**Push-on safety cap for 13 mm culture tubes**

**Who and why**
- Clinical and teaching labs close and reclose rimless glass tubes between tests. They need a throw-away cap that stops spills and drying and opens without spattering the sample.

**Must fit**
- Tubes 12.8 to 13.0 mm outside, bore about 11 mm, fire-polished rim with an edge radius of about 0.45 mm. Thinner tubes (12.2 to 12.5 mm) get another cap.
- Racks with a 17 mm pitch, every place filled.
- At most 2 mm above the rim; labels start 10 mm below it.

**Use**
- Finds the tube when 0.6 mm off centre.
- Goes on with one thumb: 45 N at most.
- Comes off with one thumb: 20 N at most.
- Resists a straight pull of 5 N after a week on the tube.
- Stays tight when shaken or inverted, even with a small chip or short scratch in the glass.
- Opening draws no wetted stopper out of the tube.

**Environment**
- -40 to 50 °C; 3,000 x g in a swing-out rotor.
- Water, 70% ethanol, dilute bleach. No autoclaving.

**Business**
- 5 million a year, sold in bulk bags.
- Factory cost under 1 cent each.
- 0.5 g at most, for freight and waste.
- Blue, to tell it from our other sizes.

**Our shop**
- A labware maker with moulding, extrusion, thermoforming, machining, printing and assembly, and the usual suppliers of rubber, film, metal parts and tooling.

# The design

**What the tube and the thumb ask for**

The tube has no thread or bead, so the cap can hold only by friction, on the outside or in the bore. It must grip a 12.8 mm tube after a week, yet go onto a 13.0 mm tube with 45 N. That spread of 0.2 mm sets the stiffness of whatever grips.

The worst cases are:
- closing and opening: a new cap on a 13.0 mm tube;
- holding: a relaxed cap on a 12.8 mm tube, when warm;
- room: a full rack, with 17 mm between tube centres.

**Gripping the glass from outside**

| Layout | At the brief's limits | Result |
|---|---|---|
| Plug in the bore | Draws a wetted stopper out on opening | Out |
| Hard shell with soft liner | Takes up the tube spread, but needs two pieces and an assembly step at under 1 cent | Out |
| Stretch cap with smooth bore | One piece, but the grip is spread over the whole contact length, so the sealing pressure is low | Out |
| Stretch cap with raised rings | One piece; the same stretch presses on narrow lines | Chosen |

I use three rings. A chip under one leaves two others sealing, and rings spaced along the glass keep the cap from rocking as it would on one. A scratch long enough to cross all three can still leak; that takes 2.3 mm, and the labs have yet to say how long theirs get.

**A band soft enough for a thumb**

The grip comes from a short band, 14.1 mm outside at its lower end and 0.45 mm thick between the rings. The crests measure 12.60, 12.52 and 12.62 mm, counted from the mouth. On a 13.0 mm tube they stretch by 3.0 to 3.8%; on a 12.8 mm tube the interference is still 0.18 to 0.28 mm. The middle ring is the tightest because the band bows outwards between the stiffer skirt and top.

The material follows from that stretch. I choose a soft closure grade of LDPE, about 200 MPa. At 3% stretch, the band alone gives:
- hoop tension: 200 MPa x 0.03 x 2.7 mm x 0.45 mm = 7.3 N;
- friction at a coefficient of 0.25: 2π x 7.3 N x 0.25 = 11 N.

The skirt and top stiffen its ends, so I estimate a closing peak of 26 N for the whole cap, and 39 N with a stiffer batch and drier glass. Polypropylene, at roughly 1,300 MPa, would multiply 26 N by about six, far beyond a thumb. A thermoplastic elastomer would stretch easily, but it costs more per kilogram and makes a floppier lever.

One cap for the thinner tubes as well would need crests of about 12.1 mm. These would stretch by 7.4% on a 13.0 mm tube, so I leave those tubes to the other cap.

**A skirt that guides on and levers off**

Below the band, the wall flares into a skirt. Inside it is a 12 degree funnel that runs into the first ring, whose crest lies 0.4 mm below the shoulder. At a friction of 0.25, a 12 degree slope needs about 0.5 N of push per newton of spreading force; a 45 degree slope needs about 1.7 N. The rounded mouth is 14.8 mm wide, 0.9 mm a side more than the largest tube.

Outside, the skirt ends in a flange 16.9 mm across, as wide as the rack allows. The thumb pushes up under it, about 14.65 mm from the far side of the rim. With an estimated straight pull of 32 N acting at the centre, the lever force is 32 x 6.5 / 14.65 = 14 N.

A solid collar of the flange's diameter would also give the thumb an edge. It would add about 0.15 g, which uses up the mass allowance, and its wall of up to about 2 mm would cool slowly. The flared skirt is only 0.8 to 1.0 mm thick. Its 48 lengthwise ribs, 0.3 to 0.45 mm high, add grip and stiffness. They end at the shoulder, so the band stays free to stretch.

**A top that is also the stop**

The flat top is 0.8 mm thick and lands on the rim. The third crest then lies 0.8 mm below the rim's top, clear of the 0.45 mm polished edge. The cap reaches 7.1 mm down the tube.

In the rotor the cap presses onto its stop: 0.36 g x 3,000 x 9.81 m/s² = 10.6 N. The top's own weight over the 11 mm bore bends it at about 1.3 x 0.0217 MPa x (5.5/0.8)² = 1.3 MPa, which is low for LDPE.

**Moulding rings that are undercuts**

At 5 million a year, injection moulding gives the fast cycle and the separate inner and outer shapes. Thermoforming controls only one face of the sheet, and this cap needs rings inside and ribs outside.

| Piece | Material | Process | What it asks of the shape |
|---|---|---|---|
| Cap, 1 | LDPE with blue colourant | Three-plate injection mould, centre pin gate, stripper ring | Rounded ring flanks, lengthwise ribs, draft, a flat land under the flange |

- **Core.** It is solid, so no seam crosses a ring. The deepest undercut is (13.16 - 12.52) / 13.16 = 4.9% of the bore. I hold it under 5% so that the cap strips off; a collapsing core would cost more and leave seams.
- **Cavity.** It draws off along the axis and parts at the flange's underside. The band has 1 degree of draft and the ribs taper. Once the cavity has gone, the band can stretch over the core.
- **Stripper.** It pushes on a flat land about 1.06 mm wide under the flange.
- **Gate.** The melt enters at the centre of the top and spreads evenly to the rings. A dimple 0.3 mm deep keeps the gate's pip 0.15 mm below the top face. A pad underneath keeps the wall there at 0.8 mm.
- **Walls.** I take 0.8 mm as our moulder's safe minimum for the top and skirt. The short band goes below it, as do the flange's narrow lip, 0.3 mm thick, and the ribs.

**Bought in, and from mould to tube**

We buy resin, blue concentrate and bags; the cap has no bought parts. The order is: blend, mould, strip, let samples finish shrinking, gauge them by cavity, count and bag. The user does the only assembly.

**Check against the brief**

| Target | Verdict |
|---|---|
| Tubes 12.8 to 13.0 mm | Met when new: all three rings interfere, by at least 0.18 mm |
| 17 mm rack pitch | To be tested: 0.1 mm between flanges at the exact pitch, but tubes that lean in their holes can touch; if they bind, the flange must become narrower |
| 2 mm above the rim, 10 mm below | Met: 0.8 and 7.1 mm |
| Finds the tube 0.6 mm off centre | Met: 0.9 mm |
| Push on, 45 N at most | To be tested at room temperature: estimate 26 N, up to 39 N. Missed at -40 °C, where LDPE is several times stiffer, while 15% more already takes 39 N to the limit. The new band has to be worked out for the cold too; if it can't be soft enough, caps must go on before the tubes are chilled |
| Thumb off, 20 N at most | Missed at the worst: estimate 14 N, but a stiffer batch on drier glass may take 14 x 39 / 26 = 21 N; the cure is shared with the straight pull |
| Straight pull of 5 N after a week | Missed when warm: estimate 15 N new on a 12.8 mm tube, about half after creep and less again when warm: at 50 °C the mean interference falls from 0.22 to 0.14 mm, which leaves 7.5 x 0.14 / 0.22 = 4.8 N even before the LDPE softens. Before release the crests must become smaller and the band less stiff, to lose less grip to warmth and tube spread. The model doesn't have these changes yet: it still has the larger crests and the stiffer band. The new sizes have to be tested against both limits, and for stripping, as the undercut will pass 5% |
| Tight when shaken, inverted or chipped | To be tested, as is drying |
| No wetted stopper | Met: only the gate pad dips 0.3 mm below the rim. Opening without spatter isn't shown by this and needs its own test |
| -40 to 50 °C | Missed at 50 °C on the straight pull, and at -40 °C on the forces to close and open, until the crests and band change: 30 °C of warming loosens the bore by about 0.08 mm, so the outer rings bear only lightly on a 12.8 mm tube. To be tested for cracking at -40 °C, where the bore tightens by about 0.16 mm and the middle ring's stretch reaches about 5% on a 13.0 mm tube |
| 3,000 x g | To be tested; the worked stress is low |
| Water, ethanol, bleach | To be tested: LDPE resists all three, but when stretched it can stress-crack in ethanol; it wouldn't stand an autoclave, which isn't asked |
| 5 million a year | Not shown yet: the process suits it, but the cycle time, and from it the number of cavities, has to be worked out |
| Under 1 cent | Not costed; one piece, a commodity resin and no assembly serve it, but resin, machine time and the mould's share must be added up before release |
| 0.5 g | Met: 0.36 g |
| Blue | Met: tinted resin, translucent |

**Where it is weak**

- LDPE relaxes, so the grip falls in the first days and with each reuse.
- In a full rack no thumb fits under the flange; the tube has to be lifted out first. This stays open: we must ask the labs whether that will do, or else the cap needs another way off.
- The thicker skirt fills and packs through the 0.45 mm band. Short fills and sink marks there need watching.
- The pip stays below the top only if the gate tears at its neck. A sprue trimmed outside the cap can leave a stub standing proud.

design.py (build123d, millimetres) builds the pieces and their assembly, and ends with product, the parts list, where each made piece names the folder of its shop programs. Its other words: order: each copy with the way it comes from, and how far; yearly: how many are made in a year; spec: the ratings, loads, sizes and flows of such a product.

FILE: design.py
from math import asin, atan2, cos, degrees, hypot, isclose, radians, sin, tan

from build123d import *


# Body; z runs from the flange's underside to the top
HEIGHT = 7.9
WALL = 0.8
BAND_D = 14.1  # at the shoulder
BAND_T = 0.45  # between the rings; the band is the hoop spring that the thumb must stretch
DRAFT = 1
CORNER_R = 0.7
SHOULDER_Z = 4.4
SHOULDER_SLOPE = 30
SHOULDER_R = 0.2
SKIRT_D = 14.4  # at the shoulder
FLARE = 10
FLANGE_D = 16.9  # clears its neighbours at the pitch of 17 that racks for 13 mm tubes have
FLANGE_T = 0.3
BLEND_R = 0.3

# Grip ribs, round-crested and tapered for draft
RIBS = 48
RIB_FOOT_H, RIB_FOOT_W = 0.45, 0.4
RIB_TOP_H, RIB_TOP_W = 0.3, 0.3
RIB_ROOT_R = 0.12
RIB_SINK = 0.03  # of the root into the skirt

TUBE_D = 13.0
INTERFERENCES = (0.4, 0.48, 0.38)  # on the diameter; the band bows out between the stiff skirt and top
RING_Z = 4.0  # the one next to the skirt
RING_PITCH = 1.15
FUNNEL = 12  # from the mouth to the first crest: the tube's lead-in
FLANK = 45  # the other flanks, which strip off the core over an undercut of under 5%
CREST_R = 0.3
ROOT_R = 0.2

# Gate dimple, which sinks the pip into the top
DIMPLE_D = 2.5
DIMPLE_DEPTH = 0.3
DIMPLE_R = 0.5
PIP_D = 0.6
PIP_H = 0.15
GATE_D = 0.5  # the pip's top, where the pin gate tears off
PAD_D = 3.3  # under the dimple, to keep the wall even

CEILING_Z = HEIGHT - WALL  # the tube's rim stops here
FLOOR_Z = HEIGHT - DIMPLE_DEPTH
UP = (Align.CENTER, Align.CENTER, Align.MIN)


def band_r(z):
    return BAND_D / 2 - (z - SHOULDER_Z) * tan(radians(DRAFT))


def skirt_r(z):
    return SKIRT_D / 2 + (SHOULDER_Z - z) * tan(radians(FLARE))


def ring(z, interference, lead):
    """A seal ring's corners before rounding: the foot of its lead-in, its apex and the foot of its back."""
    centre = Vector((TUBE_D - interference) / 2 + CREST_R, z)
    r, z, _ = centre - Vector(CREST_R / cos(radians(lead + FLANK) / 2), 0).rotate(Axis.Z, (lead - FLANK) / 2)
    bore = band_r(z) - BAND_T
    return (bore, z - (bore - r) / tan(radians(lead))), (r, z), (bore, z + (bore - r) / tan(radians(FLANK)))


def make_cap():
    with BuildPart() as rib:
        for z, height, width in ((0, RIB_FOOT_H, RIB_FOOT_W), (SHOULDER_Z, RIB_TOP_H, RIB_TOP_W)):
            with BuildSketch(Plane(origin=(skirt_r(z) - RIB_SINK, 0, z))) as section:
                SlotOverall(2 * (height + RIB_SINK), width)
                Rectangle(WALL, width + 3 * RIB_ROOT_R, align=(Align.MAX, Align.CENTER))
                fillet(section.vertices().sort_by_distance((0, 0, 0))[:2], RIB_ROOT_R)
        loft()

    with BuildPart() as cap:
        # Flange, skirt, band and top
        with BuildSketch(Plane.XZ) as outside:
            foot, corner = (skirt_r(FLANGE_T), FLANGE_T), (band_r(HEIGHT), HEIGHT)
            Polygon((0, 0), (FLANGE_D / 2, 0), (FLANGE_D / 2, FLANGE_T), foot, (SKIRT_D / 2, SHOULDER_Z),
                    (BAND_D / 2, SHOULDER_Z), corner, (0, HEIGHT), align=None)
            fillet(outside.vertices().sort_by_distance(foot)[0], BLEND_R)
            fillet(outside.vertices().sort_by_distance(corner)[0], CORNER_R)
        revolve(axis=Axis.Z)

        # Ribs, and one slope over their ends and the shoulder
        with PolarLocations(0, RIBS):
            add(rib.part)
        with BuildSketch(Plane.XZ):
            fall = (FLANGE_D - BAND_D) / 2 * tan(radians(SHOULDER_SLOPE))
            Polygon((BAND_D / 2, SHOULDER_Z), (FLANGE_D / 2, SHOULDER_Z - fall), (FLANGE_D / 2, HEIGHT), align=None)
        revolve(axis=Axis.Z, mode=Mode.SUBTRACT)
        fillet(cap.edges().filter_by(lambda edge: isclose(edge.center().Z, SHOULDER_Z)), SHOULDER_R)

        # Funnel and bore, with the seal rings left standing and the mouth rounded
        with BuildSketch(Plane.XZ) as inside:
            rings = [ring(RING_Z + i * RING_PITCH, tight, FLANK if i else FUNNEL) for i, tight in enumerate(INTERFERENCES)]
            crests = [apex for _, apex, _ in rings]
            mouth = (crests[0][0] + crests[0][1] * tan(radians(FUNNEL)), 0)
            corners = [*sum(rings, ())[1:], (band_r(CEILING_Z) - BAND_T, CEILING_Z)]
            Polygon((0, 0), mouth, *corners, (0, CEILING_Z), align=None)
            for corner in corners:
                fillet(inside.vertices().sort_by_distance(corner)[0], CREST_R if corner in crests else ROOT_R)
        revolve(axis=Axis.Z, mode=Mode.SUBTRACT)
        fillet(cap.faces().sort_by(Axis.Z)[0].inner_wires()[0].edges(), BLEND_R)

        # Pad, dimple and pip at the gate
        with Locations((0, 0, FLOOR_Z - WALL)):
            Cone(PAD_D / 2 - DIMPLE_DEPTH, PAD_D / 2, DIMPLE_DEPTH, align=UP)
        fillet(cap.edges(Select.LAST).filter_by(GeomType.CIRCLE), DIMPLE_R)
        with Locations((0, 0, FLOOR_Z)):
            Cone(DIMPLE_D / 2 - DIMPLE_DEPTH, DIMPLE_D / 2, DIMPLE_DEPTH, align=UP, mode=Mode.SUBTRACT)
            fillet(cap.edges(Select.LAST).filter_by(GeomType.CIRCLE).sort_by(Axis.Z)[0], DIMPLE_R)
            Cone(PIP_D / 2, GATE_D / 2, PIP_H, align=UP)
    return cap.part


RISE, RUN = FLANGE_D / 2 - band_r(HEIGHT - CORNER_R) + CORNER_R, HEIGHT - CORNER_R - FLANGE_T
LEAN = atan2(RISE, RUN) - asin(CORNER_R / hypot(RISE, RUN))
LYING = Location((0, 0, FLANGE_D / 2 * cos(LEAN) + FLANGE_T * sin(LEAN)), (90 + degrees(LEAN), 0, 0))

if __name__ == "__main__":
    assembly = Compound(children=[
        LYING * make_cap(),  # Cap-1
    ])

ON_RIBS = (LYING * Pos(skirt_r(SHOULDER_Z / 2) + RIB_TOP_H, 0, SHOULDER_Z / 2)).position
ON_TOP = (LYING * Pos(DIMPLE_D, 0, HEIGHT)).position
UNDER_FLANGE = (LYING * Pos(0, FLANGE_D / 2 - BLEND_R, 0)).position
RIM_R = 0.45  # the tube's fire-polished edge
LANDING = round(RING_Z + RIM_R - INTERFERENCES[0] / 2 / tan(radians(FUNNEL)), 1)  # from the mouth until the rim touches
SEAT = CEILING_Z - LANDING  # from there to the stop
PEEL = 5  # of the flange's edge, until the last ring is over the rim
TUBE = "13x100 culture tube"
GRIP = "friction of the three seal rings, which the stretched band presses on the tube"

product = {
    "name": "Push-on safety cap for 13 mm culture tubes",
    "yearly": 5_000_000,
    "pieces": {"Cap": {"folder": "cap", "material": "LDPE", "finish": "#2e96fa clear plastic"}},
    "order": [{"put": ["Cap-1"]}],
    "spec": {
        "grams": 0.36,
        "mates": [],
        "wetted": ["Cap-1"],
        "meets": ["water", "ethanol", "bleach"],
        "range_c": [-40, 50],
        "rcf": 3000,
        # forces of a new cap on a dry tube of 13.0, with a friction of 0.25; on one of 12.8, or after creep, about half
        "acts": [
            {"act": "lift", "mate": "bench", "from": 0, "to": 30, "grip": "Cap-1", "at": ON_RIBS,
             "by": ["its weight"], "curve": [[0, 0.0035], [30, 0.0035]], "source": "worked"},
            {"act": "place on the tube", "mate": TUBE, "from": 0, "to": LANDING, "grip": "Cap-1", "at": ON_RIBS,
             "hold": TUBE, "by": ["the funnel centres the rim and lands on it"],
             "curve": [[0, 0], [LANDING - 0.1, 0.1], [LANDING, 1]], "source": "estimated"},
            # a rise along the funnel, a peak as each ring passes the rim, then the stop
            {"act": "push cap on", "mate": TUBE, "from": 0, "to": SEAT, "grip": "Cap-1", "at": ON_TOP,
             "hold": TUBE, "by": [GRIP, "back pressure"],
             "curve": [[0, 1], [0.4, 17], [0.85, 26], [1.05, 18], [1.8, 18], [2, 24], [2.2, 21], [3, 22], [3.15, 24],
                       [SEAT - 0.1, 24], [SEAT, 30]],
             "source": "worked"},
            # the cap tilts about the far side of the rim, which gives the peak; the fall after it is estimated
            {"act": "thumb cap off", "mate": TUBE, "from": 0, "to": PEEL, "grip": "Cap-1", "at": UNDER_FLANGE,
             "hold": TUBE, "by": [GRIP],
             "curve": [[0, 0], [0.5, 14], [1.5, 11], [2.5, 9], [3.5, 6], [4, 1], [PEEL, 0]], "source": "worked"},
            # a dip and a step down as each ring leaves; the funnel slides off with next to none
            {"act": "push cap off, straight", "mate": TUBE, "from": 0, "to": SEAT, "grip": "Cap-1", "at": ON_RIBS,
             "hold": TUBE, "by": [GRIP],
             "curve": [[0, 0], [0.1, 32], [0.35, 32], [0.6, 20], [0.7, 25], [1.45, 25], [1.7, 11], [1.9, 22], [2.55, 22],
                       [2.8, 5], [SEAT, 0]],
             "source": "worked"},
        ],
    },
}
